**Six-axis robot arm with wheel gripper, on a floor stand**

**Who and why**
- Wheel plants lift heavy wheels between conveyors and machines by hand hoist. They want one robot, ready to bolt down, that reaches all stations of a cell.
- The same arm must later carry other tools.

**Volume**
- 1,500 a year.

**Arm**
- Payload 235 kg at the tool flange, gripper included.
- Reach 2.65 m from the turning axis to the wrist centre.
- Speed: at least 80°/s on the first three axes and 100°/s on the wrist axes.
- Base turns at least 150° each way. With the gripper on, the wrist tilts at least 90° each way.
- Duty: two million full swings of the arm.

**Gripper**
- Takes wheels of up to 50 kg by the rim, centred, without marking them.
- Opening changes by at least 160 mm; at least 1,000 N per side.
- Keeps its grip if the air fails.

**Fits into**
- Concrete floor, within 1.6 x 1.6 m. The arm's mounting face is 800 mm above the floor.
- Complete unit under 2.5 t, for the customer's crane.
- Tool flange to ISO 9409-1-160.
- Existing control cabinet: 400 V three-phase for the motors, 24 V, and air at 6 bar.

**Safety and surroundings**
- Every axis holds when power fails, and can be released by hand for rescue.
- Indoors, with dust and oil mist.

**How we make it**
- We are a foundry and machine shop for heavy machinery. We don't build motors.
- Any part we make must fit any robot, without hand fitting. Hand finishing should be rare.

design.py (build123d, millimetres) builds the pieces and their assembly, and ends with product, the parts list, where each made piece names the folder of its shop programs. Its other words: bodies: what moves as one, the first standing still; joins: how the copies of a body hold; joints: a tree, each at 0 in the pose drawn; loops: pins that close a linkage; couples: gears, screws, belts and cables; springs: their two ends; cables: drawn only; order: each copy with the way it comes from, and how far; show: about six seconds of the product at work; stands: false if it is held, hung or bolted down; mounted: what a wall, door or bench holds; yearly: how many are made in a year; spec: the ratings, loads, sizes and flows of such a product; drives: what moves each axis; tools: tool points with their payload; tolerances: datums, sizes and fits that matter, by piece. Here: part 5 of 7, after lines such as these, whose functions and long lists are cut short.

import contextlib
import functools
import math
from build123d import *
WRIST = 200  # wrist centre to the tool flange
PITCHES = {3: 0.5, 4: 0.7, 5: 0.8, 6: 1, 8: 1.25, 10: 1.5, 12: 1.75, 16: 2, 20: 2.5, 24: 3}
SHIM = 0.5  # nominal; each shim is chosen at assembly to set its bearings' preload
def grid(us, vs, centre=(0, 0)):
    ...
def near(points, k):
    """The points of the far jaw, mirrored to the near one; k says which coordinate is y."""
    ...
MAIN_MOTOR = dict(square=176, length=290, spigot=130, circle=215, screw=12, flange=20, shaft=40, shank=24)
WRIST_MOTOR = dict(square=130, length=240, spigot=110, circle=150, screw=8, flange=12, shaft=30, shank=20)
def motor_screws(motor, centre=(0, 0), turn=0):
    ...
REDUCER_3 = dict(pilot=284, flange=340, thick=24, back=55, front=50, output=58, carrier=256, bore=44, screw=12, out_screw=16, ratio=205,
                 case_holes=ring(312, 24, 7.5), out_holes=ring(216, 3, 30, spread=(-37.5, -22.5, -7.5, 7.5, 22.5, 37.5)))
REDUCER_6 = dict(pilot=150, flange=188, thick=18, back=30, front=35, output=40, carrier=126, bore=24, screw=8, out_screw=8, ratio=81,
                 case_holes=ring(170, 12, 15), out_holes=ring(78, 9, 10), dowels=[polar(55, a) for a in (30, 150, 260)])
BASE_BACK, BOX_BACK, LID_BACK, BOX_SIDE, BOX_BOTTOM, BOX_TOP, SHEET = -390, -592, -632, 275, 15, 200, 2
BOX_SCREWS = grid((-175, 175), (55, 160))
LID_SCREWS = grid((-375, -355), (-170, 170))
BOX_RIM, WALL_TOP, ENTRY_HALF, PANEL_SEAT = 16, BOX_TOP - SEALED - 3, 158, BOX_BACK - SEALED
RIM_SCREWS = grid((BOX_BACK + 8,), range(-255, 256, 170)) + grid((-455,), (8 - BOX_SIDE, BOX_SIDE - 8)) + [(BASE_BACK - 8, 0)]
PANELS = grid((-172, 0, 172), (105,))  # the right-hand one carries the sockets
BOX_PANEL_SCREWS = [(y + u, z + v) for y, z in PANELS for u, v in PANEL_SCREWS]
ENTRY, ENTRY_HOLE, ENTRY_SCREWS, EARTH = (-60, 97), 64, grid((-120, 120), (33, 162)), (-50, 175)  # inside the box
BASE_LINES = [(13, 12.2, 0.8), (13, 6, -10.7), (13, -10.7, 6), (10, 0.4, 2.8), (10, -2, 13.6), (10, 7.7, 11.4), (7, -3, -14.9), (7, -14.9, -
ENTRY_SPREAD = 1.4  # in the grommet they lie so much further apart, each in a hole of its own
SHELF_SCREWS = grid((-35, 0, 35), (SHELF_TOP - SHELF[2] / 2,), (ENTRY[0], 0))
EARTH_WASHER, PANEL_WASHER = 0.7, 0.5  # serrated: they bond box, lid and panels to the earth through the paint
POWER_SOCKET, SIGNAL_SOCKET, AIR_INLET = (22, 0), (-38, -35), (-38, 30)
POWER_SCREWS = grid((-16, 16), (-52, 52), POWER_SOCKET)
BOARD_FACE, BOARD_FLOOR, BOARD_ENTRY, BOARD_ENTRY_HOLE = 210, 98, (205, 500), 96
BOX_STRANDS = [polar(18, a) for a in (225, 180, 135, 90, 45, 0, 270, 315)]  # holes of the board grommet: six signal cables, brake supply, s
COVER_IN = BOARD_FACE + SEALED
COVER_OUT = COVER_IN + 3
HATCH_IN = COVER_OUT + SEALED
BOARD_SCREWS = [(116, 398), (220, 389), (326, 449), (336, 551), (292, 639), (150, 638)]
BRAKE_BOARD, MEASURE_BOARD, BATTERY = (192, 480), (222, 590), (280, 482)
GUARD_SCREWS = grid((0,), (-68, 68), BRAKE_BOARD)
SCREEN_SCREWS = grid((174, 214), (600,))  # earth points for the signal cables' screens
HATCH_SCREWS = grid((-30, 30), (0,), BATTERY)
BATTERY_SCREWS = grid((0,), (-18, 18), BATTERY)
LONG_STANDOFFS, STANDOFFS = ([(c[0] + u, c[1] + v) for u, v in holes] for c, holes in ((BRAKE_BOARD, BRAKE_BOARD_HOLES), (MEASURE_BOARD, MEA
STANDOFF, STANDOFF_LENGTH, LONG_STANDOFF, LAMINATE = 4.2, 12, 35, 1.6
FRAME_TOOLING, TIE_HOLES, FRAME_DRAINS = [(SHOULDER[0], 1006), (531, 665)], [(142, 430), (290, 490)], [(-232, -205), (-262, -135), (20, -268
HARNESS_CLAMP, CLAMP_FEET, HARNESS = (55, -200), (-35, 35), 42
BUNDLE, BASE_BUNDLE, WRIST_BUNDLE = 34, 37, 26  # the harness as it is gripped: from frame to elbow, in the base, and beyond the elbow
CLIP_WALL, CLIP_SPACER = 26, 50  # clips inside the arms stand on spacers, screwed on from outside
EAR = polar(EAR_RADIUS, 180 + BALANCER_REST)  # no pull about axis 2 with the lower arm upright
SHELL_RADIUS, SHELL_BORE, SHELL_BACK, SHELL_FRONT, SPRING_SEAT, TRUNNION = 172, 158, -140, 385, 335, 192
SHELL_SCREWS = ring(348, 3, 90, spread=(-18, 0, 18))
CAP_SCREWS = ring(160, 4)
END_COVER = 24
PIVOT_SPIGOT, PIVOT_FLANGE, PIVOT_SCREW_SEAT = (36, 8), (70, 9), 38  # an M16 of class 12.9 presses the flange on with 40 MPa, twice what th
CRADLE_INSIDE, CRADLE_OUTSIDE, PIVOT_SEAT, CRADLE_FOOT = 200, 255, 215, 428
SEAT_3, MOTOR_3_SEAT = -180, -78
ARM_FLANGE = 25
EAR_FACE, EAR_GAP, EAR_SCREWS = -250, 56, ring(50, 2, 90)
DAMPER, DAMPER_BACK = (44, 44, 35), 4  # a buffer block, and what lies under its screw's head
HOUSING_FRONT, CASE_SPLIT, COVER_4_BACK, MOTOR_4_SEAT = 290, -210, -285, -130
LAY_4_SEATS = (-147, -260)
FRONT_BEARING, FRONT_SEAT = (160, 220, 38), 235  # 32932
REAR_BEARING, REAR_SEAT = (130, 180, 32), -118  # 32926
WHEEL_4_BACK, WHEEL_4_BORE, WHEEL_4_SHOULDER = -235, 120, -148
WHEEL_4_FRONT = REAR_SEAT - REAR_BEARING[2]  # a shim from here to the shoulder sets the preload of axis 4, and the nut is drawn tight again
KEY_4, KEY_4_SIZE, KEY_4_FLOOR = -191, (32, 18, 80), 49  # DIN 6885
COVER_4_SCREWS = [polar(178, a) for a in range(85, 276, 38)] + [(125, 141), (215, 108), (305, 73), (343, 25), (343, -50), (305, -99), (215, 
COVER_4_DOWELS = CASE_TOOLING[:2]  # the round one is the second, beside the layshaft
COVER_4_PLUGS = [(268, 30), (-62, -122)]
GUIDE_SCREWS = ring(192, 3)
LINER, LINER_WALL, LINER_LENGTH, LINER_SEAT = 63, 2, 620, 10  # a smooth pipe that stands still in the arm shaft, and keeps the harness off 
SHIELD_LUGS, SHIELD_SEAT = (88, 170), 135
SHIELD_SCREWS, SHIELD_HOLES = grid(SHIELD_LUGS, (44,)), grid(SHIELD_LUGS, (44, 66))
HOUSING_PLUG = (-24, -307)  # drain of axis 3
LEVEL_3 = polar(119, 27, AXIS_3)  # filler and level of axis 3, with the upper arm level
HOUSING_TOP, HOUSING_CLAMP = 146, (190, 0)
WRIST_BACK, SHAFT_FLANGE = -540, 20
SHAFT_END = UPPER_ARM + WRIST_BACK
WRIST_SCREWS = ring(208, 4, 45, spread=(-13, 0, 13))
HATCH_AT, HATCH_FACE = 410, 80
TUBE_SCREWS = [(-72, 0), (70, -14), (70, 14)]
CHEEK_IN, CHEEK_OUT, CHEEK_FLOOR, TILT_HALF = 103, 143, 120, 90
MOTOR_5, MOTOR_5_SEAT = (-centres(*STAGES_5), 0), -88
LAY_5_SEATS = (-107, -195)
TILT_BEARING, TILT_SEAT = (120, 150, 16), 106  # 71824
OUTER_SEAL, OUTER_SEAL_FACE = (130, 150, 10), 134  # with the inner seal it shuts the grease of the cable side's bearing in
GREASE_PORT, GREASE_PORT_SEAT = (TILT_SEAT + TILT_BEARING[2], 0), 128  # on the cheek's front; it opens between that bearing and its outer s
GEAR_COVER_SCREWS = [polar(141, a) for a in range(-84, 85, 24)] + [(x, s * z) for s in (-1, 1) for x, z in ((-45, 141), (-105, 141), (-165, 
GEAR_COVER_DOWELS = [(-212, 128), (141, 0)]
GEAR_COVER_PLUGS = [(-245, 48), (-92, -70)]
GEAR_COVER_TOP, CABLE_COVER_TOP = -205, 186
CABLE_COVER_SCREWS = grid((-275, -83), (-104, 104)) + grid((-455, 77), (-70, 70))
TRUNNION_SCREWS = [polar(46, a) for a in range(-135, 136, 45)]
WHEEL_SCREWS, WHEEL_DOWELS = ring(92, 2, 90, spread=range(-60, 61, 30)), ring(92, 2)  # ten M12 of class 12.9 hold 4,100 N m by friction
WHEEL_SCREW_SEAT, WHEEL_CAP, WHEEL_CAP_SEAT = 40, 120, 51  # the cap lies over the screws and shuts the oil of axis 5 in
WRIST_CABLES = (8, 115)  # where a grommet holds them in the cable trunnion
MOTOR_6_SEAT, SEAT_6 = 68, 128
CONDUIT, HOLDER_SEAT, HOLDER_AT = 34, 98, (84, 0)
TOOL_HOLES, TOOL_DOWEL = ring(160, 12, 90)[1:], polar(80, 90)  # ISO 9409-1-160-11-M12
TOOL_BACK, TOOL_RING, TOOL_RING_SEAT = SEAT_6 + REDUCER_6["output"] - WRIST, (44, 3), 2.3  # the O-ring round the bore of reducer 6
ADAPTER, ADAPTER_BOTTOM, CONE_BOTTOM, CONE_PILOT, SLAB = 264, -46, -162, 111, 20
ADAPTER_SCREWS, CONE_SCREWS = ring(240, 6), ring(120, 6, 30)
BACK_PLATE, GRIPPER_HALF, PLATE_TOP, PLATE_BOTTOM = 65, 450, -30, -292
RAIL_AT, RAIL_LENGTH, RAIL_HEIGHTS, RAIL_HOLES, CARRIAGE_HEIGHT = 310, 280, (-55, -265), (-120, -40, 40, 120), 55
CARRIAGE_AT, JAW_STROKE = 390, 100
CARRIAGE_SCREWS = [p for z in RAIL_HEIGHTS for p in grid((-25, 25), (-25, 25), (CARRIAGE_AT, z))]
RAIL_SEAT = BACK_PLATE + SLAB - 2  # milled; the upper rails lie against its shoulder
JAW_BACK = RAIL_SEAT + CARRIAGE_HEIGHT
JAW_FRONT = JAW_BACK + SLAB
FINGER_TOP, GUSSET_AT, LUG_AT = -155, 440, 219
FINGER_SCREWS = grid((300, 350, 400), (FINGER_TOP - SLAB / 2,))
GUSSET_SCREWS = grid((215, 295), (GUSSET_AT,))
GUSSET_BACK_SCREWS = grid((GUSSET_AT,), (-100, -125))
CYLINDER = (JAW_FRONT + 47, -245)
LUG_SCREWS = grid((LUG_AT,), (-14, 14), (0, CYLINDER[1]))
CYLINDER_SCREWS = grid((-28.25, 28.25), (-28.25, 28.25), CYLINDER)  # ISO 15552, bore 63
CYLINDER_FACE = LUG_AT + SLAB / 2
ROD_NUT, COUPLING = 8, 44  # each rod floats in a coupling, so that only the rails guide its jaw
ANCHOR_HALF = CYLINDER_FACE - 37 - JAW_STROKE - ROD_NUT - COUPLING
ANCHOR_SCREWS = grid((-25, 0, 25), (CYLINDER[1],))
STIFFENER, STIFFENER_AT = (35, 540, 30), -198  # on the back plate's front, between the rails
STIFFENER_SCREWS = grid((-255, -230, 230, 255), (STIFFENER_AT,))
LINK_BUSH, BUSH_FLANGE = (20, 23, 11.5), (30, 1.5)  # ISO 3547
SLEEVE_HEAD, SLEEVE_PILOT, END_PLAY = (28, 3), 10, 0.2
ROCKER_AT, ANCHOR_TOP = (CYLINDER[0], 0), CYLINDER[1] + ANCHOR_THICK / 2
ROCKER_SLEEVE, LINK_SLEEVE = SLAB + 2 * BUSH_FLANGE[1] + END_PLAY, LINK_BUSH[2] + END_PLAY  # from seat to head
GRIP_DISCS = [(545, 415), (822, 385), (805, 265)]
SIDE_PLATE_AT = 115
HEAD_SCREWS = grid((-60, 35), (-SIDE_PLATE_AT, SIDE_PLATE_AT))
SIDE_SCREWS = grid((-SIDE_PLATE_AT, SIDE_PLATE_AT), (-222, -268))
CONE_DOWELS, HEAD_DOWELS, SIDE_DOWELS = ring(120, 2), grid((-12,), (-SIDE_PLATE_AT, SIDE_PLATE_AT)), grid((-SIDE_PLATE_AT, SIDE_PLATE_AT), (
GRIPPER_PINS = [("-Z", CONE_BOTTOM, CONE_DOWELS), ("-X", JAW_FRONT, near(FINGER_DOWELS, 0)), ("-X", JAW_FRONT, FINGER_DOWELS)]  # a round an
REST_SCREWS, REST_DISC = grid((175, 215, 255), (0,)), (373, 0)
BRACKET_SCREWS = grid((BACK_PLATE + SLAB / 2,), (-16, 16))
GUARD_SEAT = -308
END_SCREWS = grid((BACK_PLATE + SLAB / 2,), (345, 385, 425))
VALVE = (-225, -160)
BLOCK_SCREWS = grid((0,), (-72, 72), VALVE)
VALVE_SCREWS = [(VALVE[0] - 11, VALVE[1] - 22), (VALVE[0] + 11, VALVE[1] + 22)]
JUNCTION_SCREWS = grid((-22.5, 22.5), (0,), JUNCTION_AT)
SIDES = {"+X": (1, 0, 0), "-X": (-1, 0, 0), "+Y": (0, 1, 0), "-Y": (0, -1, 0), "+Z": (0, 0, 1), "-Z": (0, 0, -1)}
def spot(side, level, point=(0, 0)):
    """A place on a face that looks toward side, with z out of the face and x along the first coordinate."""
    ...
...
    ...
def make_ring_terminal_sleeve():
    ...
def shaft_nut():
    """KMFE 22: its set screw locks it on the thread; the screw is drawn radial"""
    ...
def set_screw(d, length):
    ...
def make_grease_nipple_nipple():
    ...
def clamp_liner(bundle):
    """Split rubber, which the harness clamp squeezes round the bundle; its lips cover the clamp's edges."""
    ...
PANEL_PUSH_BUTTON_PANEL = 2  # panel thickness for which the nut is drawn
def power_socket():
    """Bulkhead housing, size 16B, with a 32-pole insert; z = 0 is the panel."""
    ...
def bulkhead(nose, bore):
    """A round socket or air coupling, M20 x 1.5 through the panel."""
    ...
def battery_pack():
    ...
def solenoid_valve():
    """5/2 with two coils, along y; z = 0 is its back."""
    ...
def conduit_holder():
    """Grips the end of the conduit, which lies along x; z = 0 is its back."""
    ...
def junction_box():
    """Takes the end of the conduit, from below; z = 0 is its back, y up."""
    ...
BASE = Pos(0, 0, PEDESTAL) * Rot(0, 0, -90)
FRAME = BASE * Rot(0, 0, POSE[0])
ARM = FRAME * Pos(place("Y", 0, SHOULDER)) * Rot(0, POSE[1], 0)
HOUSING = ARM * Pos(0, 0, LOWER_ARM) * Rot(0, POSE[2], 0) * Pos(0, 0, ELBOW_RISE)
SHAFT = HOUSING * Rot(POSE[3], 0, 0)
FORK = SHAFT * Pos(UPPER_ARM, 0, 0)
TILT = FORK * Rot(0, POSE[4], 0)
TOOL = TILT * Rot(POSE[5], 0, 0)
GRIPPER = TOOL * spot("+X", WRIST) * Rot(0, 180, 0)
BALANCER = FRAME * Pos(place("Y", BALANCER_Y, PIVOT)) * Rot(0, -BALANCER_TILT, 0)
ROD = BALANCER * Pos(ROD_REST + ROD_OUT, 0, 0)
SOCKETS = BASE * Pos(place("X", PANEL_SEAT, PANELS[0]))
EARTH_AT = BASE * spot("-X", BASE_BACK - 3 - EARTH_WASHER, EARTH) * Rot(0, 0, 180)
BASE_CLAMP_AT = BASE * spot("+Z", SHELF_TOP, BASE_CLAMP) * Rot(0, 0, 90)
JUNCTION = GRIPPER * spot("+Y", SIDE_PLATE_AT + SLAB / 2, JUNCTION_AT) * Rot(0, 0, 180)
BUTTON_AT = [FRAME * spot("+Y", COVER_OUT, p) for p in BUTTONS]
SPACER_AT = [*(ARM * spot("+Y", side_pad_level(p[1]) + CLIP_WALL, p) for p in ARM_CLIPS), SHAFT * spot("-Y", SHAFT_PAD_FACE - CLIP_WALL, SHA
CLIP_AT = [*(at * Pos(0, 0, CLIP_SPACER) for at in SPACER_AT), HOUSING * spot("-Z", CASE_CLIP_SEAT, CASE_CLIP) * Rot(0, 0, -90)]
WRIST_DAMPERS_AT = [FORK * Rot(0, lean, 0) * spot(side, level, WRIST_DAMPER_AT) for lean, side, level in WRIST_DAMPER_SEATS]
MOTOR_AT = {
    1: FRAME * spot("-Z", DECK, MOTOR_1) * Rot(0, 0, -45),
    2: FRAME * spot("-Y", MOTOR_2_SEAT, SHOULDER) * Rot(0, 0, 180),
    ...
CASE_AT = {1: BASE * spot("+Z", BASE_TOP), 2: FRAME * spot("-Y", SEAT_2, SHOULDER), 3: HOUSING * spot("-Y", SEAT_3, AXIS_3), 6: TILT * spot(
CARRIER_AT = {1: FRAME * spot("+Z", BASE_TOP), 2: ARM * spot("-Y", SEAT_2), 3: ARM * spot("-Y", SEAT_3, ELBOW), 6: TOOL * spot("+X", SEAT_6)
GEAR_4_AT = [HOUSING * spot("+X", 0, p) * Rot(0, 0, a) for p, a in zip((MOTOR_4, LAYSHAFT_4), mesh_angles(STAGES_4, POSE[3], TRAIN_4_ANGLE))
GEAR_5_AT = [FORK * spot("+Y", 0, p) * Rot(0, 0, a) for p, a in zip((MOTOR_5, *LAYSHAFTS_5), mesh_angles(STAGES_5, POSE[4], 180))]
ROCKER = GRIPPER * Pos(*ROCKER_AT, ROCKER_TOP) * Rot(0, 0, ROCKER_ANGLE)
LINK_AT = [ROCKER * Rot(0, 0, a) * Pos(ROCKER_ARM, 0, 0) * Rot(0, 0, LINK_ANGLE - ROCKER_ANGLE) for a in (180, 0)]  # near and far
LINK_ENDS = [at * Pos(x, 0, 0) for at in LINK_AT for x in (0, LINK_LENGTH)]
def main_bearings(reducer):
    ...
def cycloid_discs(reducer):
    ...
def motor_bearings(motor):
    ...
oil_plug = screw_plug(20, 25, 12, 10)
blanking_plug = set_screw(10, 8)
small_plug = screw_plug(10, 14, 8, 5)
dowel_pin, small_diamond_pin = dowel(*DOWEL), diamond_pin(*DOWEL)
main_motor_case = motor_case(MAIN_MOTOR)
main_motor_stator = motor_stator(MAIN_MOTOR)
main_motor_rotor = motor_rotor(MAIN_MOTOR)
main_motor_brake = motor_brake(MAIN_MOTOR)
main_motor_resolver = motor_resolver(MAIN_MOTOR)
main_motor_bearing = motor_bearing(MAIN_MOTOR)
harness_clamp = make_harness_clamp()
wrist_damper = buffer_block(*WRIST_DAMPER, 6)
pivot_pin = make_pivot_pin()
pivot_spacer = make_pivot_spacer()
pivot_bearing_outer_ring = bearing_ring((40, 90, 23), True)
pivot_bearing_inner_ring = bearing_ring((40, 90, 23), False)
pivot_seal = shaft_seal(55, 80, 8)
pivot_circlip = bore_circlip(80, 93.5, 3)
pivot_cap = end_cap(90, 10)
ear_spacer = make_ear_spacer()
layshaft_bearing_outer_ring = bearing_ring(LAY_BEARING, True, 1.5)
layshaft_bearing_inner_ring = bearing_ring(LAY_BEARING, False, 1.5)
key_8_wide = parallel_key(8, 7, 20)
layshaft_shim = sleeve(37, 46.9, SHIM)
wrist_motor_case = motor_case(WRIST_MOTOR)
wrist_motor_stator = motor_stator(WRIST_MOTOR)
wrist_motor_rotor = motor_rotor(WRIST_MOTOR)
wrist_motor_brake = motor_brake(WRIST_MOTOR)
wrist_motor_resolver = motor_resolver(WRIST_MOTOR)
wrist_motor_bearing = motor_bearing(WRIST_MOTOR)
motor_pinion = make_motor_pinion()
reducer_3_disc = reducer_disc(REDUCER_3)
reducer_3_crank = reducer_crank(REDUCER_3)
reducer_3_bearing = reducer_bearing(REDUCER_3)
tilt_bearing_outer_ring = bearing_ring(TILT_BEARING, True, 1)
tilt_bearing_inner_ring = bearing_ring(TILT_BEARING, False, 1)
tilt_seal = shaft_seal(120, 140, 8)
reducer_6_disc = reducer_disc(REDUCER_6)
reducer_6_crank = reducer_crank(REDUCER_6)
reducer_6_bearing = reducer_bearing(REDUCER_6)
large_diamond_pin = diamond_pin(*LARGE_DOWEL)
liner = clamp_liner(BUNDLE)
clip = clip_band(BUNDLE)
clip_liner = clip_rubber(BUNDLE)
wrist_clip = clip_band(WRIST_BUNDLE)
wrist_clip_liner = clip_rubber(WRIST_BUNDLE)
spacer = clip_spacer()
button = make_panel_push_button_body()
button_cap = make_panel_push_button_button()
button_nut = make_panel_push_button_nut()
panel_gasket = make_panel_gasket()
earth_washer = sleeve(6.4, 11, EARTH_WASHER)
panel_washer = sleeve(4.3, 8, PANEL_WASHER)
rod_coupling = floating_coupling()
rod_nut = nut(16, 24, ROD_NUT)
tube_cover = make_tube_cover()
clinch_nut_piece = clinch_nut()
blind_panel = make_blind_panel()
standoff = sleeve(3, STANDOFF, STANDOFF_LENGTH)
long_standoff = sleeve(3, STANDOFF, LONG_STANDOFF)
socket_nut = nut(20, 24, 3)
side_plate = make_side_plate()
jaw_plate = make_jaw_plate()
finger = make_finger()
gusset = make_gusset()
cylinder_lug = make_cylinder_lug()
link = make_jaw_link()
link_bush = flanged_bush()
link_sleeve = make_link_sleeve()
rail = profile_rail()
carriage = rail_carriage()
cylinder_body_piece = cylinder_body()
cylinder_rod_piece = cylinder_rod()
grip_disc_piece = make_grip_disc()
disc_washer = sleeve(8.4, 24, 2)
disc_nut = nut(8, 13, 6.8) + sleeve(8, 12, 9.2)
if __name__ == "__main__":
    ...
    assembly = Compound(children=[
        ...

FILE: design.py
        *[BALANCER * spot("-X", SHELL_BACK - END_COVER, p) * cap_screw(12, 40) for p in SHELL_SCREWS],  # Balancer screw
        BALANCER * spot("-X", SHELL_BACK - END_COVER) * make_balancer_cap(),  # Balancer cap-1
        *[BALANCER * spot("-X", SHELL_BACK - END_COVER - 6, p) * cap_screw(8, 20) for p in CAP_SCREWS],  # Cap screw
        BALANCER * spot("+Y", PIVOT_SEAT - 12) * pivot_seal,  # Pivot seal-1
        BALANCER * spot("+Y", TRUNNION + PIVOT_FLANGE[1]) * pivot_spacer,  # Pivot spacer-1
        BALANCER * spot("+Y", PIVOT_SEAT) * pivot_bearing_outer_ring,  # Pivot bearing outer ring-1
        BALANCER * spot("+Y", PIVOT_SEAT) * pivot_bearing_inner_ring,  # Pivot bearing inner ring-1
        BALANCER * spot("+Y", TRUNNION) * pivot_pin,  # Pivot pin-1
        BALANCER * spot("+Y", PIVOT_SEAT + 23) * pivot_circlip,  # Pivot circlip-1
        BALANCER * spot("+Y", CRADLE_OUTSIDE - 10) * pivot_cap,  # Pivot cap-1
        BALANCER * spot("-Y", -(PIVOT_SEAT - 12)) * pivot_seal,  # Pivot seal-2
        BALANCER * spot("-Y", -TRUNNION - PIVOT_FLANGE[1]) * pivot_spacer,  # Pivot spacer-2
        BALANCER * spot("-Y", -PIVOT_SEAT) * pivot_bearing_outer_ring,  # Pivot bearing outer ring-2
        BALANCER * spot("-Y", -PIVOT_SEAT) * pivot_bearing_inner_ring,  # Pivot bearing inner ring-2
        BALANCER * spot("-Y", -TRUNNION) * pivot_pin,  # Pivot pin-2
        BALANCER * spot("-Y", -(PIVOT_SEAT + 23)) * pivot_circlip,  # Pivot circlip-2
        BALANCER * spot("-Y", -(CRADLE_OUTSIDE - 10)) * pivot_cap,  # Pivot cap-2
        *[BALANCER * spot(side, s * (TRUNNION + PIVOT_SCREW_SEAT)) * cap_screw(16, 70) for side, s in (("+Y", 1), ("-Y", -1))],  # Pivot screw
        *[ROD * spot(side, y) * ear_spacer for side, y in (("+Y", 10), ("-Y", -10))],  # Ear spacer
        ARM * spot("-Y", EAR_FACE, EAR) * make_ear_pin(),  # Ear pin-1
        *[ARM * spot("-Y", EAR_FACE, EAR) * spot("+Z", 6, p) * cap_screw(6, 16) for p in EAR_SCREWS],  # Ear screw
        ARM * spot("-Y", EAR_FACE - 6, EAR) * make_grease_nipple_nipple(),  # Grease nipple-1
        # ---- Arm housing with axes 3 and 4
        HOUSING * make_arm_housing(),  # Arm housing-1
        HOUSING * spot("+X", FRONT_SEAT) * bearing_ring(FRONT_BEARING, True, 4),  # Front bearing outer ring-1
        HOUSING * spot("+X", FRONT_SEAT) * bearing_ring(FRONT_BEARING, False, 4),  # Front bearing inner ring-1
        HOUSING * spot("-X", HOUSING_FRONT) * shaft_seal(190, 220, 13),  # Front seal-1
        SHAFT * make_arm_shaft(),  # Arm shaft-1
        HOUSING * spot("-X", REAR_SEAT) * bearing_ring(REAR_BEARING, True, 4),  # Rear bearing outer ring-1
        HOUSING * spot("-X", REAR_SEAT) * bearing_ring(REAR_BEARING, False, 4),  # Rear bearing inner ring-1
        GEAR_4_AT[1] * spot("-Z", LAY_4_SEATS[0]) * layshaft_bearing_outer_ring,  # Layshaft bearing outer ring-1
        GEAR_4_AT[1] * spot("-Z", LAY_4_SEATS[0]) * layshaft_bearing_inner_ring,  # Layshaft bearing inner ring-1
        GEAR_4_AT[1] * spot("-Z", LAY_4_SEATS[0]) * make_layshaft_4(),  # Layshaft 4-1
        GEAR_4_AT[1] * spot("-Z", LAY_4_SEATS[0]) * Pos(10, 0, 31) * key_8_wide,  # Key 8 wide-1
        GEAR_4_AT[1] * spot("-Z", LAY_4_SEATS[0]) * Pos(0, 0, 21) * make_first_wheel_4(),  # First wheel 4-1
        SHAFT * spot("+X", WHEEL_4_FRONT) * sleeve(120.2, 129.5, WHEEL_4_SHOULDER - WHEEL_4_FRONT),  # Shaft shim-1
        SHAFT * spot("+X", KEY_4) * Rot(0, 0, 90) * Pos(KEY_4_FLOOR, 0, 0) * parallel_key(*KEY_4_SIZE),  # Key 32 wide-1
        SHAFT * spot("+X", WHEEL_4_BACK) * Rot(0, 0, 90) * make_main_wheel_4(),  # Main wheel 4-1
        SHAFT * spot("-X", WHEEL_4_BACK) * Rot(0, 0, 90) * shaft_nut(),  # Shaft nut-1
        SHAFT * spot("-X", WHEEL_4_BACK) * Rot(0, 0, 90) * spot("+X", SHAFT_THREAD["d"] / 2 + 16, (0, 12)) * set_screw(8, 16),  # Shaft nut screw-1
        HOUSING * spot("-X", CASE_SPLIT, COVER_4_DOWELS[1]) * dowel_pin,  # Dowel pin-1
        HOUSING * second_spot("-X", CASE_SPLIT, COVER_4_DOWELS[::-1]) * small_diamond_pin,  # Diamond pin-1
        HOUSING * make_gear_cover_4(),  # Gear cover 4-1
        GEAR_4_AT[1] * spot("-Z", LAY_4_SEATS[1]) * layshaft_shim,  # Layshaft shim-1
        GEAR_4_AT[1] * spot("+Z", LAY_4_SEATS[1]) * layshaft_bearing_outer_ring,  # Layshaft bearing outer ring-2
        GEAR_4_AT[1] * spot("+Z", LAY_4_SEATS[1]) * layshaft_bearing_inner_ring,  # Layshaft bearing inner ring-2
        HOUSING * spot("+X", COVER_4_BACK + 2) * shaft_seal(105, 130, 12),  # Rear seal-1
        *[HOUSING * spot("-X", -240, p) * cap_screw(10, 50) for p in COVER_4_SCREWS],  # Cover 4 screw
        *[HOUSING * spot("-X", COVER_4_BACK, p) * oil_plug for p in COVER_4_PLUGS],  # Oil plug
        HOUSING * spot("-X", COVER_4_BACK) * make_cable_guide(),  # Cable guide-1
        HOUSING * spot("+X", COVER_4_BACK + LINER_SEAT) * make_cable_liner(),  # Cable liner-1
        *[HOUSING * spot("-X", COVER_4_BACK - 10, p) * cap_screw(8, 22) for p in GUIDE_SCREWS],  # Guide screw
        MOTOR_AT[4] * wrist_motor_case,  # Wrist motor case-1
        MOTOR_AT[4] * wrist_motor_stator,  # Wrist motor stator-1
        MOTOR_AT[4] * wrist_motor_brake,  # Wrist motor brake-1
        MOTOR_AT[4] * wrist_motor_resolver,  # Wrist motor resolver-1
        *[MOTOR_AT[4] * at * wrist_motor_bearing for at in motor_bearings(WRIST_MOTOR)],  # Wrist motor bearing
        MOTOR_AT[4] * wrist_motor_rotor,  # Wrist motor rotor-1
        GEAR_4_AT[0] * spot("-Z", MOTOR_4_SEAT) * motor_pinion,  # Motor pinion-1
        *[MOTOR_AT[4] * spot("-Z", -WRIST_MOTOR["flange"], p) * cap_screw(8, 22) for p in motor_screws(WRIST_MOTOR)],  # Wrist motor screw
        HOUSING * make_harness_shield(),  # Harness shield-1
        *[HOUSING * spot("+Y", SHIELD_SEAT + 3, p) * cap_screw(8, 12) for p in SHIELD_SCREWS],  # Shield screw
        HOUSING * spot("+Z", HOUSING_TOP, HOUSING_CLAMP) * liner,  # Clamp liner-2
        HOUSING * spot("+Z", HOUSING_TOP, HOUSING_CLAMP) * harness_clamp,  # Harness clamp-2
        *[HOUSING * spot("+Z", HOUSING_TOP, HOUSING_CLAMP) * spot("+Z", SHEET, p) * cap_screw(6, 12) for p in grid(CLAMP_FEET, (0,))],  # Clamp screw
        *[HOUSING * spot("+Y", -90, p) * oil_plug for p in [HOUSING_PLUG]],  # Oil plug
        HOUSING * spot("+Y", -90, LEVEL_3) * oil_plug,  # Level plug-2
        CASE_AT[3] * reducer_case(REDUCER_3),  # Reducer 3 case-1
        *[CASE_AT[3] * at * reducer_3_bearing for at in main_bearings(REDUCER_3)],  # Reducer 3 bearing
        CARRIER_AT[3] * reducer_carrier(REDUCER_3),  # Reducer 3 carrier-1
        *[CARRIER_AT[3] * at * reducer_3_disc for at in cycloid_discs(REDUCER_3)],  # Reducer 3 disc
        *[CARRIER_AT[3] * Pos(p) * reducer_3_crank for p in reducer_cranks(REDUCER_3)],  # Reducer 3 crank
        *[CASE_AT[3] * spot("+Z", REDUCER_3["thick"], p) * cap_screw(12, 45) for p in REDUCER_3["case_holes"]],  # Reducer 3 case screw
        *[CARRIER_AT[3] * spot("+Z", REDUCER_3["output"] + ARM_FLANGE, p) * cap_screw(16, 50) for p in REDUCER_3["out_holes"]],  # Arm screw
        MOTOR_AT[3] * main_motor_case,  # Main motor case-3
        MOTOR_AT[3] * main_motor_stator,  # Main motor stator-3
        MOTOR_AT[3] * main_motor_brake,  # Main motor brake-3
        MOTOR_AT[3] * main_motor_resolver,  # Main motor resolver-3
        *[MOTOR_AT[3] * at * main_motor_bearing for at in motor_bearings(MAIN_MOTOR)],  # Main motor bearing
        MOTOR_AT[3] * main_motor_rotor,  # Main motor rotor-3
        MOTOR_AT[3] * reducer_input(REDUCER_3, MAIN_MOTOR, MOTOR_3_SEAT - SEAT_3),  # Reducer 3 input gear-1
        *[MOTOR_AT[3] * spot("-Z", -MAIN_MOTOR["flange"], p) * cap_screw(12, 35) for p in motor_screws(MAIN_MOTOR)],  # Main motor screw
        # ---- Wrist
        FORK * make_wrist_fork(),  # Wrist fork-1
        *[at * wrist_damper for at in WRIST_DAMPERS_AT],  # Wrist damper
        *[at * Pos(0, 0, DAMPER_BACK) * cap_screw(6, 16) for at in WRIST_DAMPERS_AT],  # Wrist damper screw
        FORK * spot("-Y", -95) * tilt_seal,  # Tilt seal-1
        FORK * spot("-Y", -TILT_SEAT) * tilt_bearing_outer_ring,  # Tilt bearing outer ring-1
        FORK * spot("-Y", -TILT_SEAT) * tilt_bearing_inner_ring,  # Tilt bearing inner ring-1
        FORK * spot("+Y", 95) * tilt_seal,  # Tilt seal-2
        FORK * spot("+Y", TILT_SEAT) * tilt_bearing_outer_ring,  # Tilt bearing outer ring-2
        FORK * spot("+Y", TILT_SEAT) * tilt_bearing_inner_ring,  # Tilt bearing inner ring-2
        TILT * make_tilt_housing(),  # Tilt housing-1
        CASE_AT[6] * reducer_case(REDUCER_6),  # Reducer 6 case-1
        *[CASE_AT[6] * at * reducer_6_bearing for at in main_bearings(REDUCER_6)],  # Reducer 6 bearing
        CARRIER_AT[6] * reducer_carrier(REDUCER_6),  # Reducer 6 carrier-1
        *[CARRIER_AT[6] * at * reducer_6_disc for at in cycloid_discs(REDUCER_6)],  # Reducer 6 disc
        *[CARRIER_AT[6] * Pos(p) * reducer_6_crank for p in reducer_cranks(REDUCER_6)],  # Reducer 6 crank
        *[CASE_AT[6] * spot("+Z", REDUCER_6["thick"], p) * cap_screw(8, 30) for p in REDUCER_6["case_holes"]],  # Reducer 6 case screw
        MOTOR_AT[6] * wrist_motor_case,  # Wrist motor case-2
        MOTOR_AT[6] * wrist_motor_stator,  # Wrist motor stator-2
        MOTOR_AT[6] * wrist_motor_brake,  # Wrist motor brake-2
        MOTOR_AT[6] * wrist_motor_resolver,  # Wrist motor resolver-2
        *[MOTOR_AT[6] * at * wrist_motor_bearing for at in motor_bearings(WRIST_MOTOR)],  # Wrist motor bearing
        MOTOR_AT[6] * wrist_motor_rotor,  # Wrist motor rotor-2
        MOTOR_AT[6] * reducer_input(REDUCER_6, WRIST_MOTOR, SEAT_6 - MOTOR_6_SEAT),  # Reducer 6 input gear-1
        *[MOTOR_AT[6] * spot("-Z", -WRIST_MOTOR["flange"], p) * cap_screw(8, 22) for p in motor_screws(WRIST_MOTOR)],  # Wrist motor screw
        TILT * spot("-Z", -90, (88, 0)) * small_plug,  # Small oil plug-1
        *[TILT * second_spot("-Y", -TILT_HALF, [(0, 0), p]) * large_diamond_pin for p in WHEEL_DOWELS],  # Wheel diamond pin
        TILT * spot("-Y", -TILT_HALF) * make_main_wheel_5(),  # Main wheel 5-1
        TILT * spot("-Y", -TILT_HALF - WHEEL_CAP_SEAT) * end_cap(WHEEL_CAP, 12),  # Wheel cap-1
        *[TILT * spot("-Y", -TILT_HALF - WHEEL_SCREW_SEAT, p) * cap_screw(12, 60) for p in WHEEL_SCREWS],  # Wheel screw
        TILT * spot("+Y", TILT_SEAT + TILT_BEARING[2]) * sleeve(120.2, 130, SHIM),  # Tilt shim-1
        TILT * spot("+Y", TILT_HALF) * make_cable_trunnion(),  # Cable trunnion-1
        FORK * spot("-Y", OUTER_SEAL_FACE) * shaft_seal(*OUTER_SEAL),  # Trunnion seal-1
        FORK * spot("+X", GREASE_PORT_SEAT, GREASE_PORT) * small_plug,  # Small oil plug-2
        *[TILT * spot("+Y", TILT_HALF + 40, p) * cap_screw(10, 60) for p in TRUNNION_SCREWS],  # Trunnion screw
        TILT * spot("+Y", WRIST_CABLES[1]) * (rod("Z", -7, 7, 51) - slot("+Z", 7, *grid(WRIST_CABLES[:1], (-13, 13)), 10, 14)),  # Trunnion grommet-1
        GEAR_5_AT[1] * spot("-Z", LAY_5_SEATS[0]) * layshaft_bearing_outer_ring,  # Layshaft bearing outer ring-3
        GEAR_5_AT[1] * spot("-Z", LAY_5_SEATS[0]) * layshaft_bearing_inner_ring,  # Layshaft bearing inner ring-3
        GEAR_5_AT[2] * spot("-Z", LAY_5_SEATS[0]) * layshaft_bearing_outer_ring,  # Layshaft bearing outer ring-4
        GEAR_5_AT[2] * spot("-Z", LAY_5_SEATS[0]) * layshaft_bearing_inner_ring,  # Layshaft bearing inner ring-4
        GEAR_5_AT[1] * spot("-Z", LAY_5_SEATS[0]) * make_first_layshaft_5(),  # First layshaft 5-1
        GEAR_5_AT[1] * spot("-Z", LAY_5_SEATS[0]) * Pos(10, 0, 31) * key_8_wide,  # Key 8 wide-2
        GEAR_5_AT[1] * spot("-Z", LAY_5_SEATS[0]) * Pos(0, 0, 19) * make_first_wheel_5(),  # First wheel 5-1
        GEAR_5_AT[2] * spot("+Z", LAY_5_SEATS[1]) * make_second_layshaft_5(),  # Second layshaft 5-1

        GEAR_5_AT[2] * spot("+Z", LAY_5_SEATS[1]) * Pos(WHEEL_SEATS[1][0] / 2 - 5, 0, 28) * parallel_key(10, 8, 20),  # Key 10 wide-1
        GEAR_5_AT[2] * spot("+Z", LAY_5_SEATS[1]) * Pos(0, 0, 18) * make_second_wheel_5(),  # Second wheel 5-1
        FORK * spot("-Y", -CHEEK_OUT, GEAR_COVER_DOWELS[0]) * dowel_pin,  # Dowel pin-2
        FORK * second_spot("-Y", -CHEEK_OUT, GEAR_COVER_DOWELS) * small_diamond_pin,  # Diamond pin-2
        FORK * make_gear_cover_5(),  # Gear cover 5-1
        *[at * spot("-Z", LAY_5_SEATS[1]) * layshaft_shim for at in GEAR_5_AT[1:]],  # Layshaft shim
        GEAR_5_AT[1] * spot("+Z", LAY_5_SEATS[1]) * layshaft_bearing_outer_ring,  # Layshaft bearing outer ring-5
        GEAR_5_AT[1] * spot("+Z", LAY_5_SEATS[1]) * layshaft_bearing_inner_ring,  # Layshaft bearing inner ring-5
        GEAR_5_AT[2] * spot("+Z", LAY_5_SEATS[1]) * layshaft_bearing_outer_ring,  # Layshaft bearing outer ring-6
        GEAR_5_AT[2] * spot("+Z", LAY_5_SEATS[1]) * layshaft_bearing_inner_ring,  # Layshaft bearing inner ring-6
        *[FORK * spot("-Y", -165, p) * cap_screw(8, 35) for p in GEAR_COVER_SCREWS],  # Cover 5 screw
        *[FORK * spot("-Y", GEAR_COVER_TOP, p) * oil_plug for p in GEAR_COVER_PLUGS],  # Oil plug
        MOTOR_AT[5] * wrist_motor_case,  # Wrist motor case-3
        MOTOR_AT[5] * wrist_motor_stator,  # Wrist motor stator-3
        MOTOR_AT[5] * wrist_motor_brake,  # Wrist motor brake-3
        MOTOR_AT[5] * wrist_motor_resolver,  # Wrist motor resolver-3
        *[MOTOR_AT[5] * at * wrist_motor_bearing for at in motor_bearings(WRIST_MOTOR)],  # Wrist motor bearing
        MOTOR_AT[5] * wrist_motor_rotor,  # Wrist motor rotor-3
        GEAR_5_AT[0] * spot("-Z", MOTOR_5_SEAT) * motor_pinion,  # Motor pinion-2
        *[MOTOR_AT[5] * spot("-Z", -WRIST_MOTOR["flange"], p) * cap_screw(8, 22) for p in motor_screws(WRIST_MOTOR)],  # Wrist motor screw
        FORK * make_cover_gasket(),  # Cover gasket-1
        FORK * make_cable_cover(),  # Cable cover-1
        *[FORK * spot("+Y", 156, p) * cap_screw(8, 25) for p in CABLE_COVER_SCREWS],  # Cable cover screw
        FORK * second_spot("-X", WRIST_BACK, [(0, 0), (0, 104)]) * small_diamond_pin,  # Diamond pin-3
        *[SHAFT * spot("-X", SHAFT_END - SHAFT_FLANGE, p) * cap_screw(12, 40) for p in WRIST_SCREWS],  # Wrist screw
        SHAFT * spot("+Y", HATCH_FACE, (HATCH_AT, 0)) * tube_cover,  # Tube cover-1
        *[SHAFT * spot("+Y", HATCH_FACE, (HATCH_AT, 0)) * spot("+Z", 3, p) * cap_screw(5, 12) for p in TUBE_SCREWS],  # Tube cover screw
        SHAFT * spot("-Y", -HATCH_FACE, (HATCH_AT, 0)) * tube_cover,  # Tube cover-2
        *[SHAFT * spot("-Y", -HATCH_FACE, (HATCH_AT, 0)) * spot("+Z", 3, p) * cap_screw(5, 12) for p in TUBE_SCREWS],  # Tube cover screw
        TILT * spot("+Z", HOLDER_SEAT, HOLDER_AT) * conduit_holder(),  # Conduit holder-1
        *[TILT * spot("+Z", HOLDER_SEAT + 5, p) * cap_screw(5, 12) for p in grid((0,), (-29, 29), HOLDER_AT)],  # Holder screw
        *[TOOL * second_spot("+X", WRIST + TOOL_BACK, [(0, 0), p]) * small_diamond_pin for p in REDUCER_6["dowels"]],  # Tool disc dowel
        TOOL * spot("+X", WRIST + TOOL_BACK + TOOL_RING_SEAT / 2) * o_ring(*TOOL_RING),  # Tool disc O-ring-1
        TOOL * spot("+X", WRIST) * make_tool_disc(),  # Tool disc-1
        *[TOOL * spot("+X", WRIST - 17, p) * cap_screw(8, 25) for p in REDUCER_6["out_holes"]],  # Tool disc screw
        # ---- Clips of the harness: two in the lower arm, one in the arm shaft, one under the gear case
        *[at * spacer for at in SPACER_AT],  # Clip spacer
        *[at * spot("-Z", -CLIP_WALL) * cap_screw(8, 40) for at in SPACER_AT],  # Spacer screw
        *[at * clip for at in CLIP_AT[:2]],  # Harness clip
        *[at * clip_liner for at in CLIP_AT[:2]],  # Clip liner
        *[at * wrist_clip for at in CLIP_AT[2:]],  # Wrist clip
        *[at * wrist_clip_liner for at in CLIP_AT[2:]],  # Wrist clip liner
        *[at * Pos(0, 0, 2) * cap_screw(8, 16) for at in CLIP_AT],  # Clip screw
        # ---- Boards and connector box
        FRAME * spot("+Y", BOARD_FLOOR, BOARD_ENTRY) * cable_entry(BOARD_ENTRY_HOLE, 22, [(7, *p) for p in BOX_STRANDS]),  # Board grommet-1
        *[FRAME * spot("+Y", BOARD_FLOOR, p) * blanking_plug for p in TIE_HOLES],  # Blanking plug
        FRAME * make_board_gasket(),  # Board gasket-1
        FRAME * make_board_cover(),  # Board cover-1
        *[FRAME * spot("-Y", COVER_IN, p) * clinch_nut_piece for p in GUARD_SCREWS + SCREEN_SCREWS + HATCH_SCREWS],  # Clinch nut
        *[FRAME * spot("-Y", COVER_OUT, p) * standoff for p in STANDOFFS],  # Standoff
        *[FRAME * spot("-Y", COVER_OUT, p) * long_standoff for p in LONG_STANDOFFS],  # Long standoff
        *[at * button for at in BUTTON_AT],  # Brake button body
        *[at * button_cap for at in BUTTON_AT],  # Brake button
        *[at * Pos(0, 0, COVER_IN - COVER_OUT + PANEL_PUSH_BUTTON_PANEL) * button_nut for at in BUTTON_AT],  # Brake button nut
        FRAME * spot("+Y", COVER_OUT - LONG_STANDOFF - LAMINATE, BRAKE_BOARD) * make_brake_board(),  # Brake board-1
        FRAME * spot("-Y", COVER_OUT - STANDOFF_LENGTH, MEASURE_BOARD) * make_measurement_board(),  # Measurement board-1
        *[FRAME * spot("-Y", COVER_OUT - LONG_STANDOFF - LAMINATE, p) * cap_screw(3, 8) for p in LONG_STANDOFFS],  # Board screw
        *[FRAME * spot("-Y", COVER_OUT - STANDOFF_LENGTH - LAMINATE, p) * cap_screw(3, 8) for p in STANDOFFS],  # Board screw
        FRAME * make_button_guard(),  # Button guard-1
        FRAME * make_hatch_gasket(),  # Hatch gasket-1
        FRAME * make_battery_hatch(),  # Battery hatch-1
        FRAME * spot("+Y", HATCH_IN, BATTERY) * battery_pack(),  # Battery pack-1
        *[FRAME * spot("+Y", HATCH_IN + 3, p) * cap_screw(4, 8) for p in BATTERY_SCREWS],  # Panel screw
        *[FRAME * spot("+Y", COVER_OUT + 3, p) * cap_screw(4, 8) for p in GUARD_SCREWS],  # Panel screw
        *[FRAME * spot("+Y", COVER_OUT, p) * cap_screw(4, 8) for p in SCREEN_SCREWS],  # Panel screw
        *[FRAME * spot("+Y", HATCH_IN + 3, p) * cap_screw(4, 12) for p in HATCH_SCREWS],  # Hatch screw
        *[FRAME * spot("+Y", COVER_OUT, p) * cap_screw(6, 16) for p in BOARD_SCREWS],  # Cover screw
        BASE * make_entry_plate(),  # Entry plate-1
        BASE * spot("-X", BASE_BACK - 3, ENTRY) * cable_entry(ENTRY_HOLE, 3, [(d, ENTRY_SPREAD * y, ENTRY_SPREAD * z) for d, y, z in BASE_LINES]),  # Base grommet-1
        BASE * make_clamp_shelf(),  # Clamp shelf-1
        *[BASE * spot("-X", BASE_BACK - 3, p) * cap_screw(6, 16) for p in SHELF_SCREWS],  # Shelf screw
        BASE_CLAMP_AT * clamp_liner(BASE_BUNDLE),  # Base clamp liner-1
        BASE_CLAMP_AT * harness_clamp,  # Harness clamp-3
        *[BASE_CLAMP_AT * spot("+Z", SHEET, p) * cap_screw(6, 12) for p in grid(CLAMP_FEET, (0,))],  # Clamp screw
        *[BASE * spot("-X", BASE_BACK - 3, p) * cap_screw(6, 16) for p in ENTRY_SCREWS],  # Cover screw
        BASE * spot("-X", BASE_BACK - 3, EARTH) * earth_washer,  # Earth washer-1
        EARTH_AT * make_ring_terminal_terminal(),  # Earth terminal-1
        EARTH_AT * make_ring_terminal_sleeve(),  # Terminal sleeve-1
        *[BASE * spot("-X", BASE_BACK - 3 - EARTH_WASHER - RING_TERMINAL_T, p) * cap_screw(6, 16) for p in [EARTH]],  # Earth screw
        BASE * make_box_wall(),  # Box wall-1
        BASE * make_box_floor(),  # Box floor-1
        BASE * make_box_rim(),  # Box rim-1
        *[BASE * spot("-Z", WALL_TOP, p) * clinch_nut_piece for p in RIM_SCREWS],  # Clinch nut
        *[BASE * spot("+X", BOX_BACK + SHEET, p) * clinch_nut_piece for p in BOX_PANEL_SCREWS],  # Clinch nut
        *[BASE * spot("-X", BASE_BACK - SHEET, p) * cap_screw(6, 16) for p in BOX_SCREWS],  # Cover screw
        *[BASE * Pos(BOX_BACK, *p) * panel_gasket for p in PANELS],  # Panel gasket
        *[BASE * Pos(PANEL_SEAT, *p) * blind_panel for p in PANELS[1:]],  # Blind panel
        SOCKETS * make_socket_panel(),  # Socket panel-1
        *[SOCKETS * spot("+X", 0, p) * clinch_nut_piece for p in POWER_SCREWS],  # Clinch nut
        SOCKETS * spot("-X", -3, POWER_SOCKET) * power_socket(),  # Power socket-1
        *[SOCKETS * spot("-X", -7, p) * cap_screw(4, 10) for p in POWER_SCREWS],  # Socket screw
        SOCKETS * spot("-X", -3, SIGNAL_SOCKET) * bulkhead(23, 18),  # Signal socket-1
        SOCKETS * spot("-X", -3, AIR_INLET) * bulkhead(18, 10),  # Air inlet-1
        *[SOCKETS * spot("+X", 0, p) * socket_nut for p in (SIGNAL_SOCKET, AIR_INLET)],  # Socket nut
        *[BASE * spot("-X", PANEL_SEAT - 3, p) * panel_washer for p in BOX_PANEL_SCREWS],  # Panel washer
        *[BASE * spot("-X", PANEL_SEAT - 3 - PANEL_WASHER, p) * cap_screw(4, 12) for p in BOX_PANEL_SCREWS],  # Box screw
        BASE * make_lid_gasket(),  # Lid gasket-1
        BASE * make_box_lid(),  # Box lid-1
        *[BASE * spot("+Z", BOX_TOP + 3, p) * cap_screw(6, 16) for p in LID_SCREWS],  # Cover screw
        *[BASE * spot("+Z", BOX_TOP + 3, p) * panel_washer for p in RIM_SCREWS],  # Panel washer
        *[BASE * spot("+Z", BOX_TOP + 3 + PANEL_WASHER, p) * cap_screw(4, 12) for p in RIM_SCREWS],  # Box screw
        # ---- Gripper
        GRIPPER * second_spot("-Z", 0, [(0, 0), TOOL_DOWEL]) * large_diamond_pin,  # Tool dowel-1
        GRIPPER * make_adapter_plate(),  # Adapter plate-1
        *[GRIPPER * spot("-Z", -28, p) * cap_screw(12, 45) for p in TOOL_HOLES],  # Tool screw
        GRIPPER * make_adapter_cone(),  # Adapter cone-1
        *[GRIPPER * spot("+Z", -18, p) * cap_screw(10, 45) for p in ADAPTER_SCREWS],  # Adapter screw
        GRIPPER * make_back_plate(),  # Back plate-1
        *[GRIPPER * Pos(0, s * SIDE_PLATE_AT, 0) * side_plate for s in (-1, 1)],  # Side plate
        *[GRIPPER * spot("+X", BACK_PLATE + SLAB, p) * cap_screw(10, 40) for p in SIDE_SCREWS],  # Plate screw
        GRIPPER * make_head_plate(),  # Head plate-1
        *[GRIPPER * spot("+Z", CONE_BOTTOM, p) * cap_screw(10, 40) for p in HEAD_SCREWS],  # Plate screw
        *[GRIPPER * spot("-Z", CONE_BOTTOM - SLAB, p) * cap_screw(12, 40) for p in CONE_SCREWS],  # Cone screw
        *[GRIPPER * spot("+X", BACK_PLATE, p) * dowel_pin for p in SIDE_DOWELS],  # Gripper dowel
        *[GRIPPER * spot("+Z", CONE_BOTTOM - SLAB, p) * dowel_pin for p in HEAD_DOWELS],  # Gripper dowel
        *[GRIPPER * spot(side, level, pair[0]) * dowel_pin for side, level, pair in GRIPPER_PINS],  # Gripper dowel
        *[GRIPPER * second_spot(side, level, pair) * small_diamond_pin for side, level, pair in GRIPPER_PINS],  # Gripper diamond pin
        GRIPPER * make_stiffener(),  # Stiffener-1
        *[GRIPPER * spot("+X", BACK_PLATE + SLAB + STIFFENER[0], p) * cap_screw(10, 50) for p in STIFFENER_SCREWS],  # Stiffener screw
        GRIPPER * make_rod_anchor(),  # Rod anchor-1
        *[GRIPPER * spot("-X", BACK_PLATE, p) * cap_screw(10, 40) for p in ANCHOR_SCREWS],  # Plate screw
        *[GRIPPER * spot(side, s * ANCHOR_HALF, CYLINDER) * rod_coupling for side, s in (("-Y", -1), ("+Y", 1))],  # Rod coupling
        *[GRIPPER * spot(side, s * (ANCHOR_HALF + COUPLING), CYLINDER) * rod_nut for side, s in (("-Y", -1), ("+Y", 1))],  # Rod nut
        *[GRIPPER * spot("+X", RAIL_SEAT, (-RAIL_AT, z)) * rail for z in RAIL_HEIGHTS],  # Rail
        *[GRIPPER * spot("+X", RAIL_SEAT, (-CARRIAGE_AT, z)) * Rot(0, 0, 180) * carriage for z in RAIL_HEIGHTS],  # Carriage
        *[GRIPPER * spot("+X", RAIL_SEAT + 17, p) * cap_screw(8, 35) for p in grid(RAIL_HOLES, RAIL_HEIGHTS, (-RAIL_AT, 0))],  # Rail screw
        GRIPPER * Pos(JAW_BACK + SLAB / 2, 0, 0) * Rot(0, 0, 180) * jaw_plate,  # Jaw plate-1
        GRIPPER * Pos(0, 0, FINGER_TOP - SLAB / 2) * Rot(180, 0, 0) * finger,  # Finger-1
        GRIPPER * Pos(0, -GUSSET_AT, 0) * gusset,  # Gusset-1
        *[GRIPPER * spot("-X", JAW_BACK, p) * cap_screw(8, 40) for p in near(FINGER_SCREWS + GUSSET_BACK_SCREWS, 0)],  # Finger screw
        *[GRIPPER * spot("-Z", FINGER_TOP - SLAB, p) * cap_screw(8, 40) for p in near(GUSSET_SCREWS, 1)],  # Finger screw
        *[GRIPPER * Pos(*p, FINGER_TOP) * grip_disc_piece for p in near(GRIP_DISCS, 1)],  # Grip disc
        *[GRIPPER * Pos(*p, FINGER_TOP + 32) * disc_washer for p in near(GRIP_DISCS, 1)],  # Disc washer
        *[GRIPPER * spot("+Z", FINGER_TOP + 34, p) * cap_screw(8, 65) for p in near(GRIP_DISCS, 1)],  # Disc screw
        *[GRIPPER * spot("-Z", FINGER_TOP - SLAB, p) * disc_nut for p in near(GRIP_DISCS, 1)],  # Disc nut
        GRIPPER * Pos(0, -LUG_AT, 0) * cylinder_lug,  # Cylinder lug-1
        *[GRIPPER * spot("-X", JAW_BACK, p) * cap_screw(8, 35) for p in near(LUG_SCREWS, 0)],  # Lug screw
        *[GRIPPER * spot("+X", JAW_FRONT, p) * cap_screw(8, 30) for p in near(CARRIAGE_SCREWS, 0)],  # Jaw screw
        GRIPPER * spot("+Y", -CYLINDER_FACE, CYLINDER) * Rot(0, 0, 90) * cylinder_body_piece,  # Cylinder body-1
        GRIPPER * spot("+Y", -CYLINDER_FACE, CYLINDER) * Rot(0, 0, 90) * Pos(0, 0, JAW_STROKE) * cylinder_rod_piece,  # Cylinder rod-1
        *[GRIPPER * spot("+Y", SLAB - CYLINDER_FACE, p) * cap_screw(8, 35) for p in CYLINDER_SCREWS],  # Lug screw
        *[GRIPPER * spot("+X", RAIL_SEAT, (RAIL_AT, z)) * rail for z in RAIL_HEIGHTS],  # Rail
        *[GRIPPER * spot("+X", RAIL_SEAT, (CARRIAGE_AT, z)) * carriage for z in RAIL_HEIGHTS],  # Carriage
        *[GRIPPER * spot("+X", RAIL_SEAT + 17, p) * cap_screw(8, 35) for p in grid(RAIL_HOLES, RAIL_HEIGHTS, (RAIL_AT, 0))],  # Rail screw
        GRIPPER * Pos(JAW_BACK + SLAB / 2, 0, 0) * jaw_plate,  # Jaw plate-2
        GRIPPER * Pos(0, 0, FINGER_TOP - SLAB / 2) * finger,  # Finger-2
        GRIPPER * Pos(0, GUSSET_AT, 0) * gusset,  # Gusset-2
        *[GRIPPER * spot("-X", JAW_BACK, p) * cap_screw(8, 40) for p in FINGER_SCREWS + GUSSET_BACK_SCREWS],  # Finger screw
        *[GRIPPER * spot("-Z", FINGER_TOP - SLAB, p) * cap_screw(8, 40) for p in GUSSET_SCREWS],  # Finger screw
        *[GRIPPER * Pos(*p, FINGER_TOP) * grip_disc_piece for p in GRIP_DISCS],  # Grip disc
        *[GRIPPER * Pos(*p, FINGER_TOP + 32) * disc_washer for p in GRIP_DISCS],  # Disc washer
        *[GRIPPER * spot("+Z", FINGER_TOP + 34, p) * cap_screw(8, 65) for p in GRIP_DISCS],  # Disc screw
        *[GRIPPER * spot("-Z", FINGER_TOP - SLAB, p) * disc_nut for p in GRIP_DISCS],  # Disc nut
        GRIPPER * Pos(0, LUG_AT, 0) * cylinder_lug,  # Cylinder lug-2
        *[GRIPPER * spot("-X", JAW_BACK, p) * cap_screw(8, 35) for p in LUG_SCREWS],  # Lug screw
        *[GRIPPER * spot("+X", JAW_FRONT, p) * cap_screw(8, 30) for p in CARRIAGE_SCREWS],  # Jaw screw
        GRIPPER * spot("-Y", CYLINDER_FACE, CYLINDER) * Rot(0, 0, -90) * cylinder_body_piece,  # Cylinder body-2
        GRIPPER * spot("-Y", CYLINDER_FACE, CYLINDER) * Rot(0, 0, -90) * Pos(0, 0, JAW_STROKE) * cylinder_rod_piece,  # Cylinder rod-2
        *[GRIPPER * spot("-Y", CYLINDER_FACE - SLAB, p) * cap_screw(8, 35) for p in CYLINDER_SCREWS],  # Lug screw
        ROCKER * make_rocker(),  # Rocker-1
        *[ROCKER * spot(side, z) * link_bush for side, z in (("+Z", -SLAB - BUSH_FLANGE[1]), ("-Z", BUSH_FLANGE[1]))],  # Rocker bush
        GRIPPER * Pos(*ROCKER_AT, ANCHOR_TOP) * make_rocker_sleeve(),  # Rocker sleeve-1
        GRIPPER * Pos(*ROCKER_AT, ANCHOR_TOP + ROCKER_SLEEVE + SLEEVE_HEAD[1]) * cap_screw(10, 60),  # Rocker screw-1
        *[at * Pos(0, 0, BUSH_FLANGE[1]) * link for at in LINK_AT],  # Jaw link
        *[at * link_bush for at in LINK_ENDS],  # Link bush
        *[at * link_sleeve for at in LINK_ENDS],  # Link sleeve
        *[at * Pos(0, 0, LINK_SLEEVE + SLEEVE_HEAD[1]) * cap_screw(10, 30) for at in LINK_ENDS],  # Link screw
        GRIPPER * make_bracket(),  # Bracket-1
        GRIPPER * make_rest_finger(),  # Rest finger-1
        *[GRIPPER * spot("-Z", PLATE_BOTTOM - 12, p) * cap_screw(8, 20) for p in REST_SCREWS],  # Rest screw
        GRIPPER * Pos(*REST_DISC, PLATE_BOTTOM + 10) * make_rest_disc(),  # Rest disc-1
        GRIPPER * Pos(*REST_DISC, PLATE_BOTTOM + 32) * disc_washer,  # Disc washer-7
        *[GRIPPER * spot("+Z", PLATE_BOTTOM + 34, p) * cap_screw(8, 45) for p in [REST_DISC]],  # Rest disc screw
        GRIPPER * spot("-Z", PLATE_BOTTOM, REST_DISC) * disc_nut,  # Disc nut-7
        *[GRIPPER * spot("-Z", PLATE_BOTTOM - 12, p) * cap_screw(8, 25) for p in BRACKET_SCREWS],  # Bracket screw
        GRIPPER * make_end_bracket(),  # End bracket-1
        *[GRIPPER * spot("-Z", GUARD_SEAT - 12, p) * cap_screw(8, 25) for p in END_SCREWS],  # Bracket screw
        GRIPPER * make_valve_block(),  # Valve block-1
        *[GRIPPER * spot("-X", BACK_PLATE - 40, p) * cap_screw(8, 55) for p in BLOCK_SCREWS],  # Block screw
        GRIPPER * spot("-X", BACK_PLATE - 40, VALVE) * solenoid_valve(),  # Solenoid valve-1
        *[GRIPPER * spot("-X", BACK_PLATE - 80, p) * cap_screw(4, 50) for p in VALVE_SCREWS],  # Valve screw
        JUNCTION * junction_box(),  # Junction box-1
        *[GRIPPER * spot("+Y", SIDE_PLATE_AT + SLAB / 2 + 4, p) * cap_screw(6, 16) for p in JUNCTION_SCREWS],  # Junction screw
    ])


# ======== The product ========
PAINT = "#d9dad4 paint"
MAIN_MOTOR_NAME = "AC servo motor 400 V 5.5 kW, 35 N m 22 A rated, 87 N m 55 A peak, up to 4000 rpm, with 24 V brake of 45 N m, resolver, PTC and flange O-ring"
WRIST_MOTOR_NAME = "AC servo motor 400 V 3 kW, 20 N m 8.5 A rated, 42 N m 18 A peak, up to 2600 rpm, with 24 V brake of 28 N m, resolver, PTC and flange O-ring"
BUTTON_NAME = "panel push button 12 mm, momentary, flush, 2 A"
BUSH_NAME = "flanged composite plain bush ISO 3547, 20 x 23 x 11.5, flange 30 x 1.5, steel lined with PTFE"
REDUCER_NAMES = {
    1: "hollow cycloidal reducer 185:1, 4900 N m, with main bearings and seals",
    2: "cycloidal reducer 250:1, 7000 N m, with main bearings and seals",
    3: "cycloidal reducer 205:1, 4900 N m, with main bearings and seals",
    6: "cycloidal reducer 81:1, 780 N m, with main bearings and seals",
}


def made(folder, material, finish, **more):
    return dict(folder=folder, material=material, finish=finish, **more)


def bought(name, material=None, finish=None, grams=None, **more):
    return {key: value for key, value in dict(bought=name, material=material, finish=finish, grams=grams, **more).items() if value}


def thread(male, d, point, start, end, pitch=None):
    return {"male": male, "d": d, "pitch": pitch or PITCHES[d], "from": [*point, start], "to": [*point, end]}


def carrier_threads(reducer):
    return [thread(False, reducer["out_screw"], p, reducer["output"], reducer["output"] - out_thread(reducer)) for p in reducer["out_holes"]]


def copies(name, first, last):
    return [f"{name}-{k}" for k in range(first, last + 1)]


def point_of(frame, point):
    return [round(v, 4) for v in (frame * Pos(point)).position]


def way_of(frame, way):
    return [round(v, 8) for v in ((frame * Pos(SIDES.get(way, way))).position - frame.position).normalized()]


def step(names, frame=None, side=None, travel=None):
    return {"put": names, "from": way_of(frame, side), "travel": travel} if side else {"put": names}


def in_turn(names, at_once, *way):
    return [step(names[k:k + at_once], *way) for k in range(0, len(names), at_once)]


def led_in(names, frame, *moves):
    """A step of several straight moves, listed from the place outward."""
    return {"put": names, "path": [[round(c * Vector(move).length, 4) for c in way_of(frame, move)] for move in moves]}


def clip_copies(k):
    return [f"Harness clip-{k}", f"Clip liner-{k}"] if k < 3 else [f"Wrist clip-{k - 2}", f"Wrist clip liner-{k - 2}"]


def inner_clip(k, *moves):
    """A clip is screwed to its spacer, brought in along moves, and screwed on from outside."""
    at = SPACER_AT[k - 1]
    return [
        {"group": f"clip {k}", "steps": [step([f"Clip spacer-{k}"]), step(clip_copies(k), at, "+Z", 20), step([f"Clip screw-{k}"], at, "+Z", 45)]},
        led_in([f"@clip {k}"], at, *moves),
        step([f"Spacer screw-{k}"], at, "-Z", 50),
    ]


def dowelled(plate, dowels, side):
    """A plate of the gripper takes its dowels, each from its own side, and is then put on from side."""
    pins = [step([pin], GRIPPER, way, 30) for pin, way in dowels.items()]
    return [{"group": f"dowelled {plate}", "steps": [step([plate]), *pins]}, step([f"@dowelled {plate}"], GRIPPER, side, 30)]


def cones(frame, inner, outer):
    """A layshaft takes the inner rings of its two taper roller bearings on the bench; their outer rings wait in housing and cover."""
    return [step([f"Layshaft bearing inner ring-{k}"], frame, side, 30) for k, side in ((inner, "+Z"), (outer, "-Z"))]


def with_tilt_bearing(k, journal, outside, inside, *shims):
    """A journal of axis 5 takes its bearing on the bench; the two go into the fork by the outer ring."""
    bearing = [f"Tilt bearing {name} ring-{k}" for name in ("outer", "inner")]
    steps = [step([journal]), *(step([shim], FORK, inside, 50) for shim in shims), step(bearing, FORK, inside, 50)]
    return [{"group": f"journal {k}", "steps": steps}, step([f"@journal {k}"], FORK, outside, 100)]


def motor_of(k):
    """The kind of motor that drives axis k, and which copy of it."""
    return ("Main", k) if k < 4 else ("Wrist", {4: 1, 6: 2, 5: 3}[k])
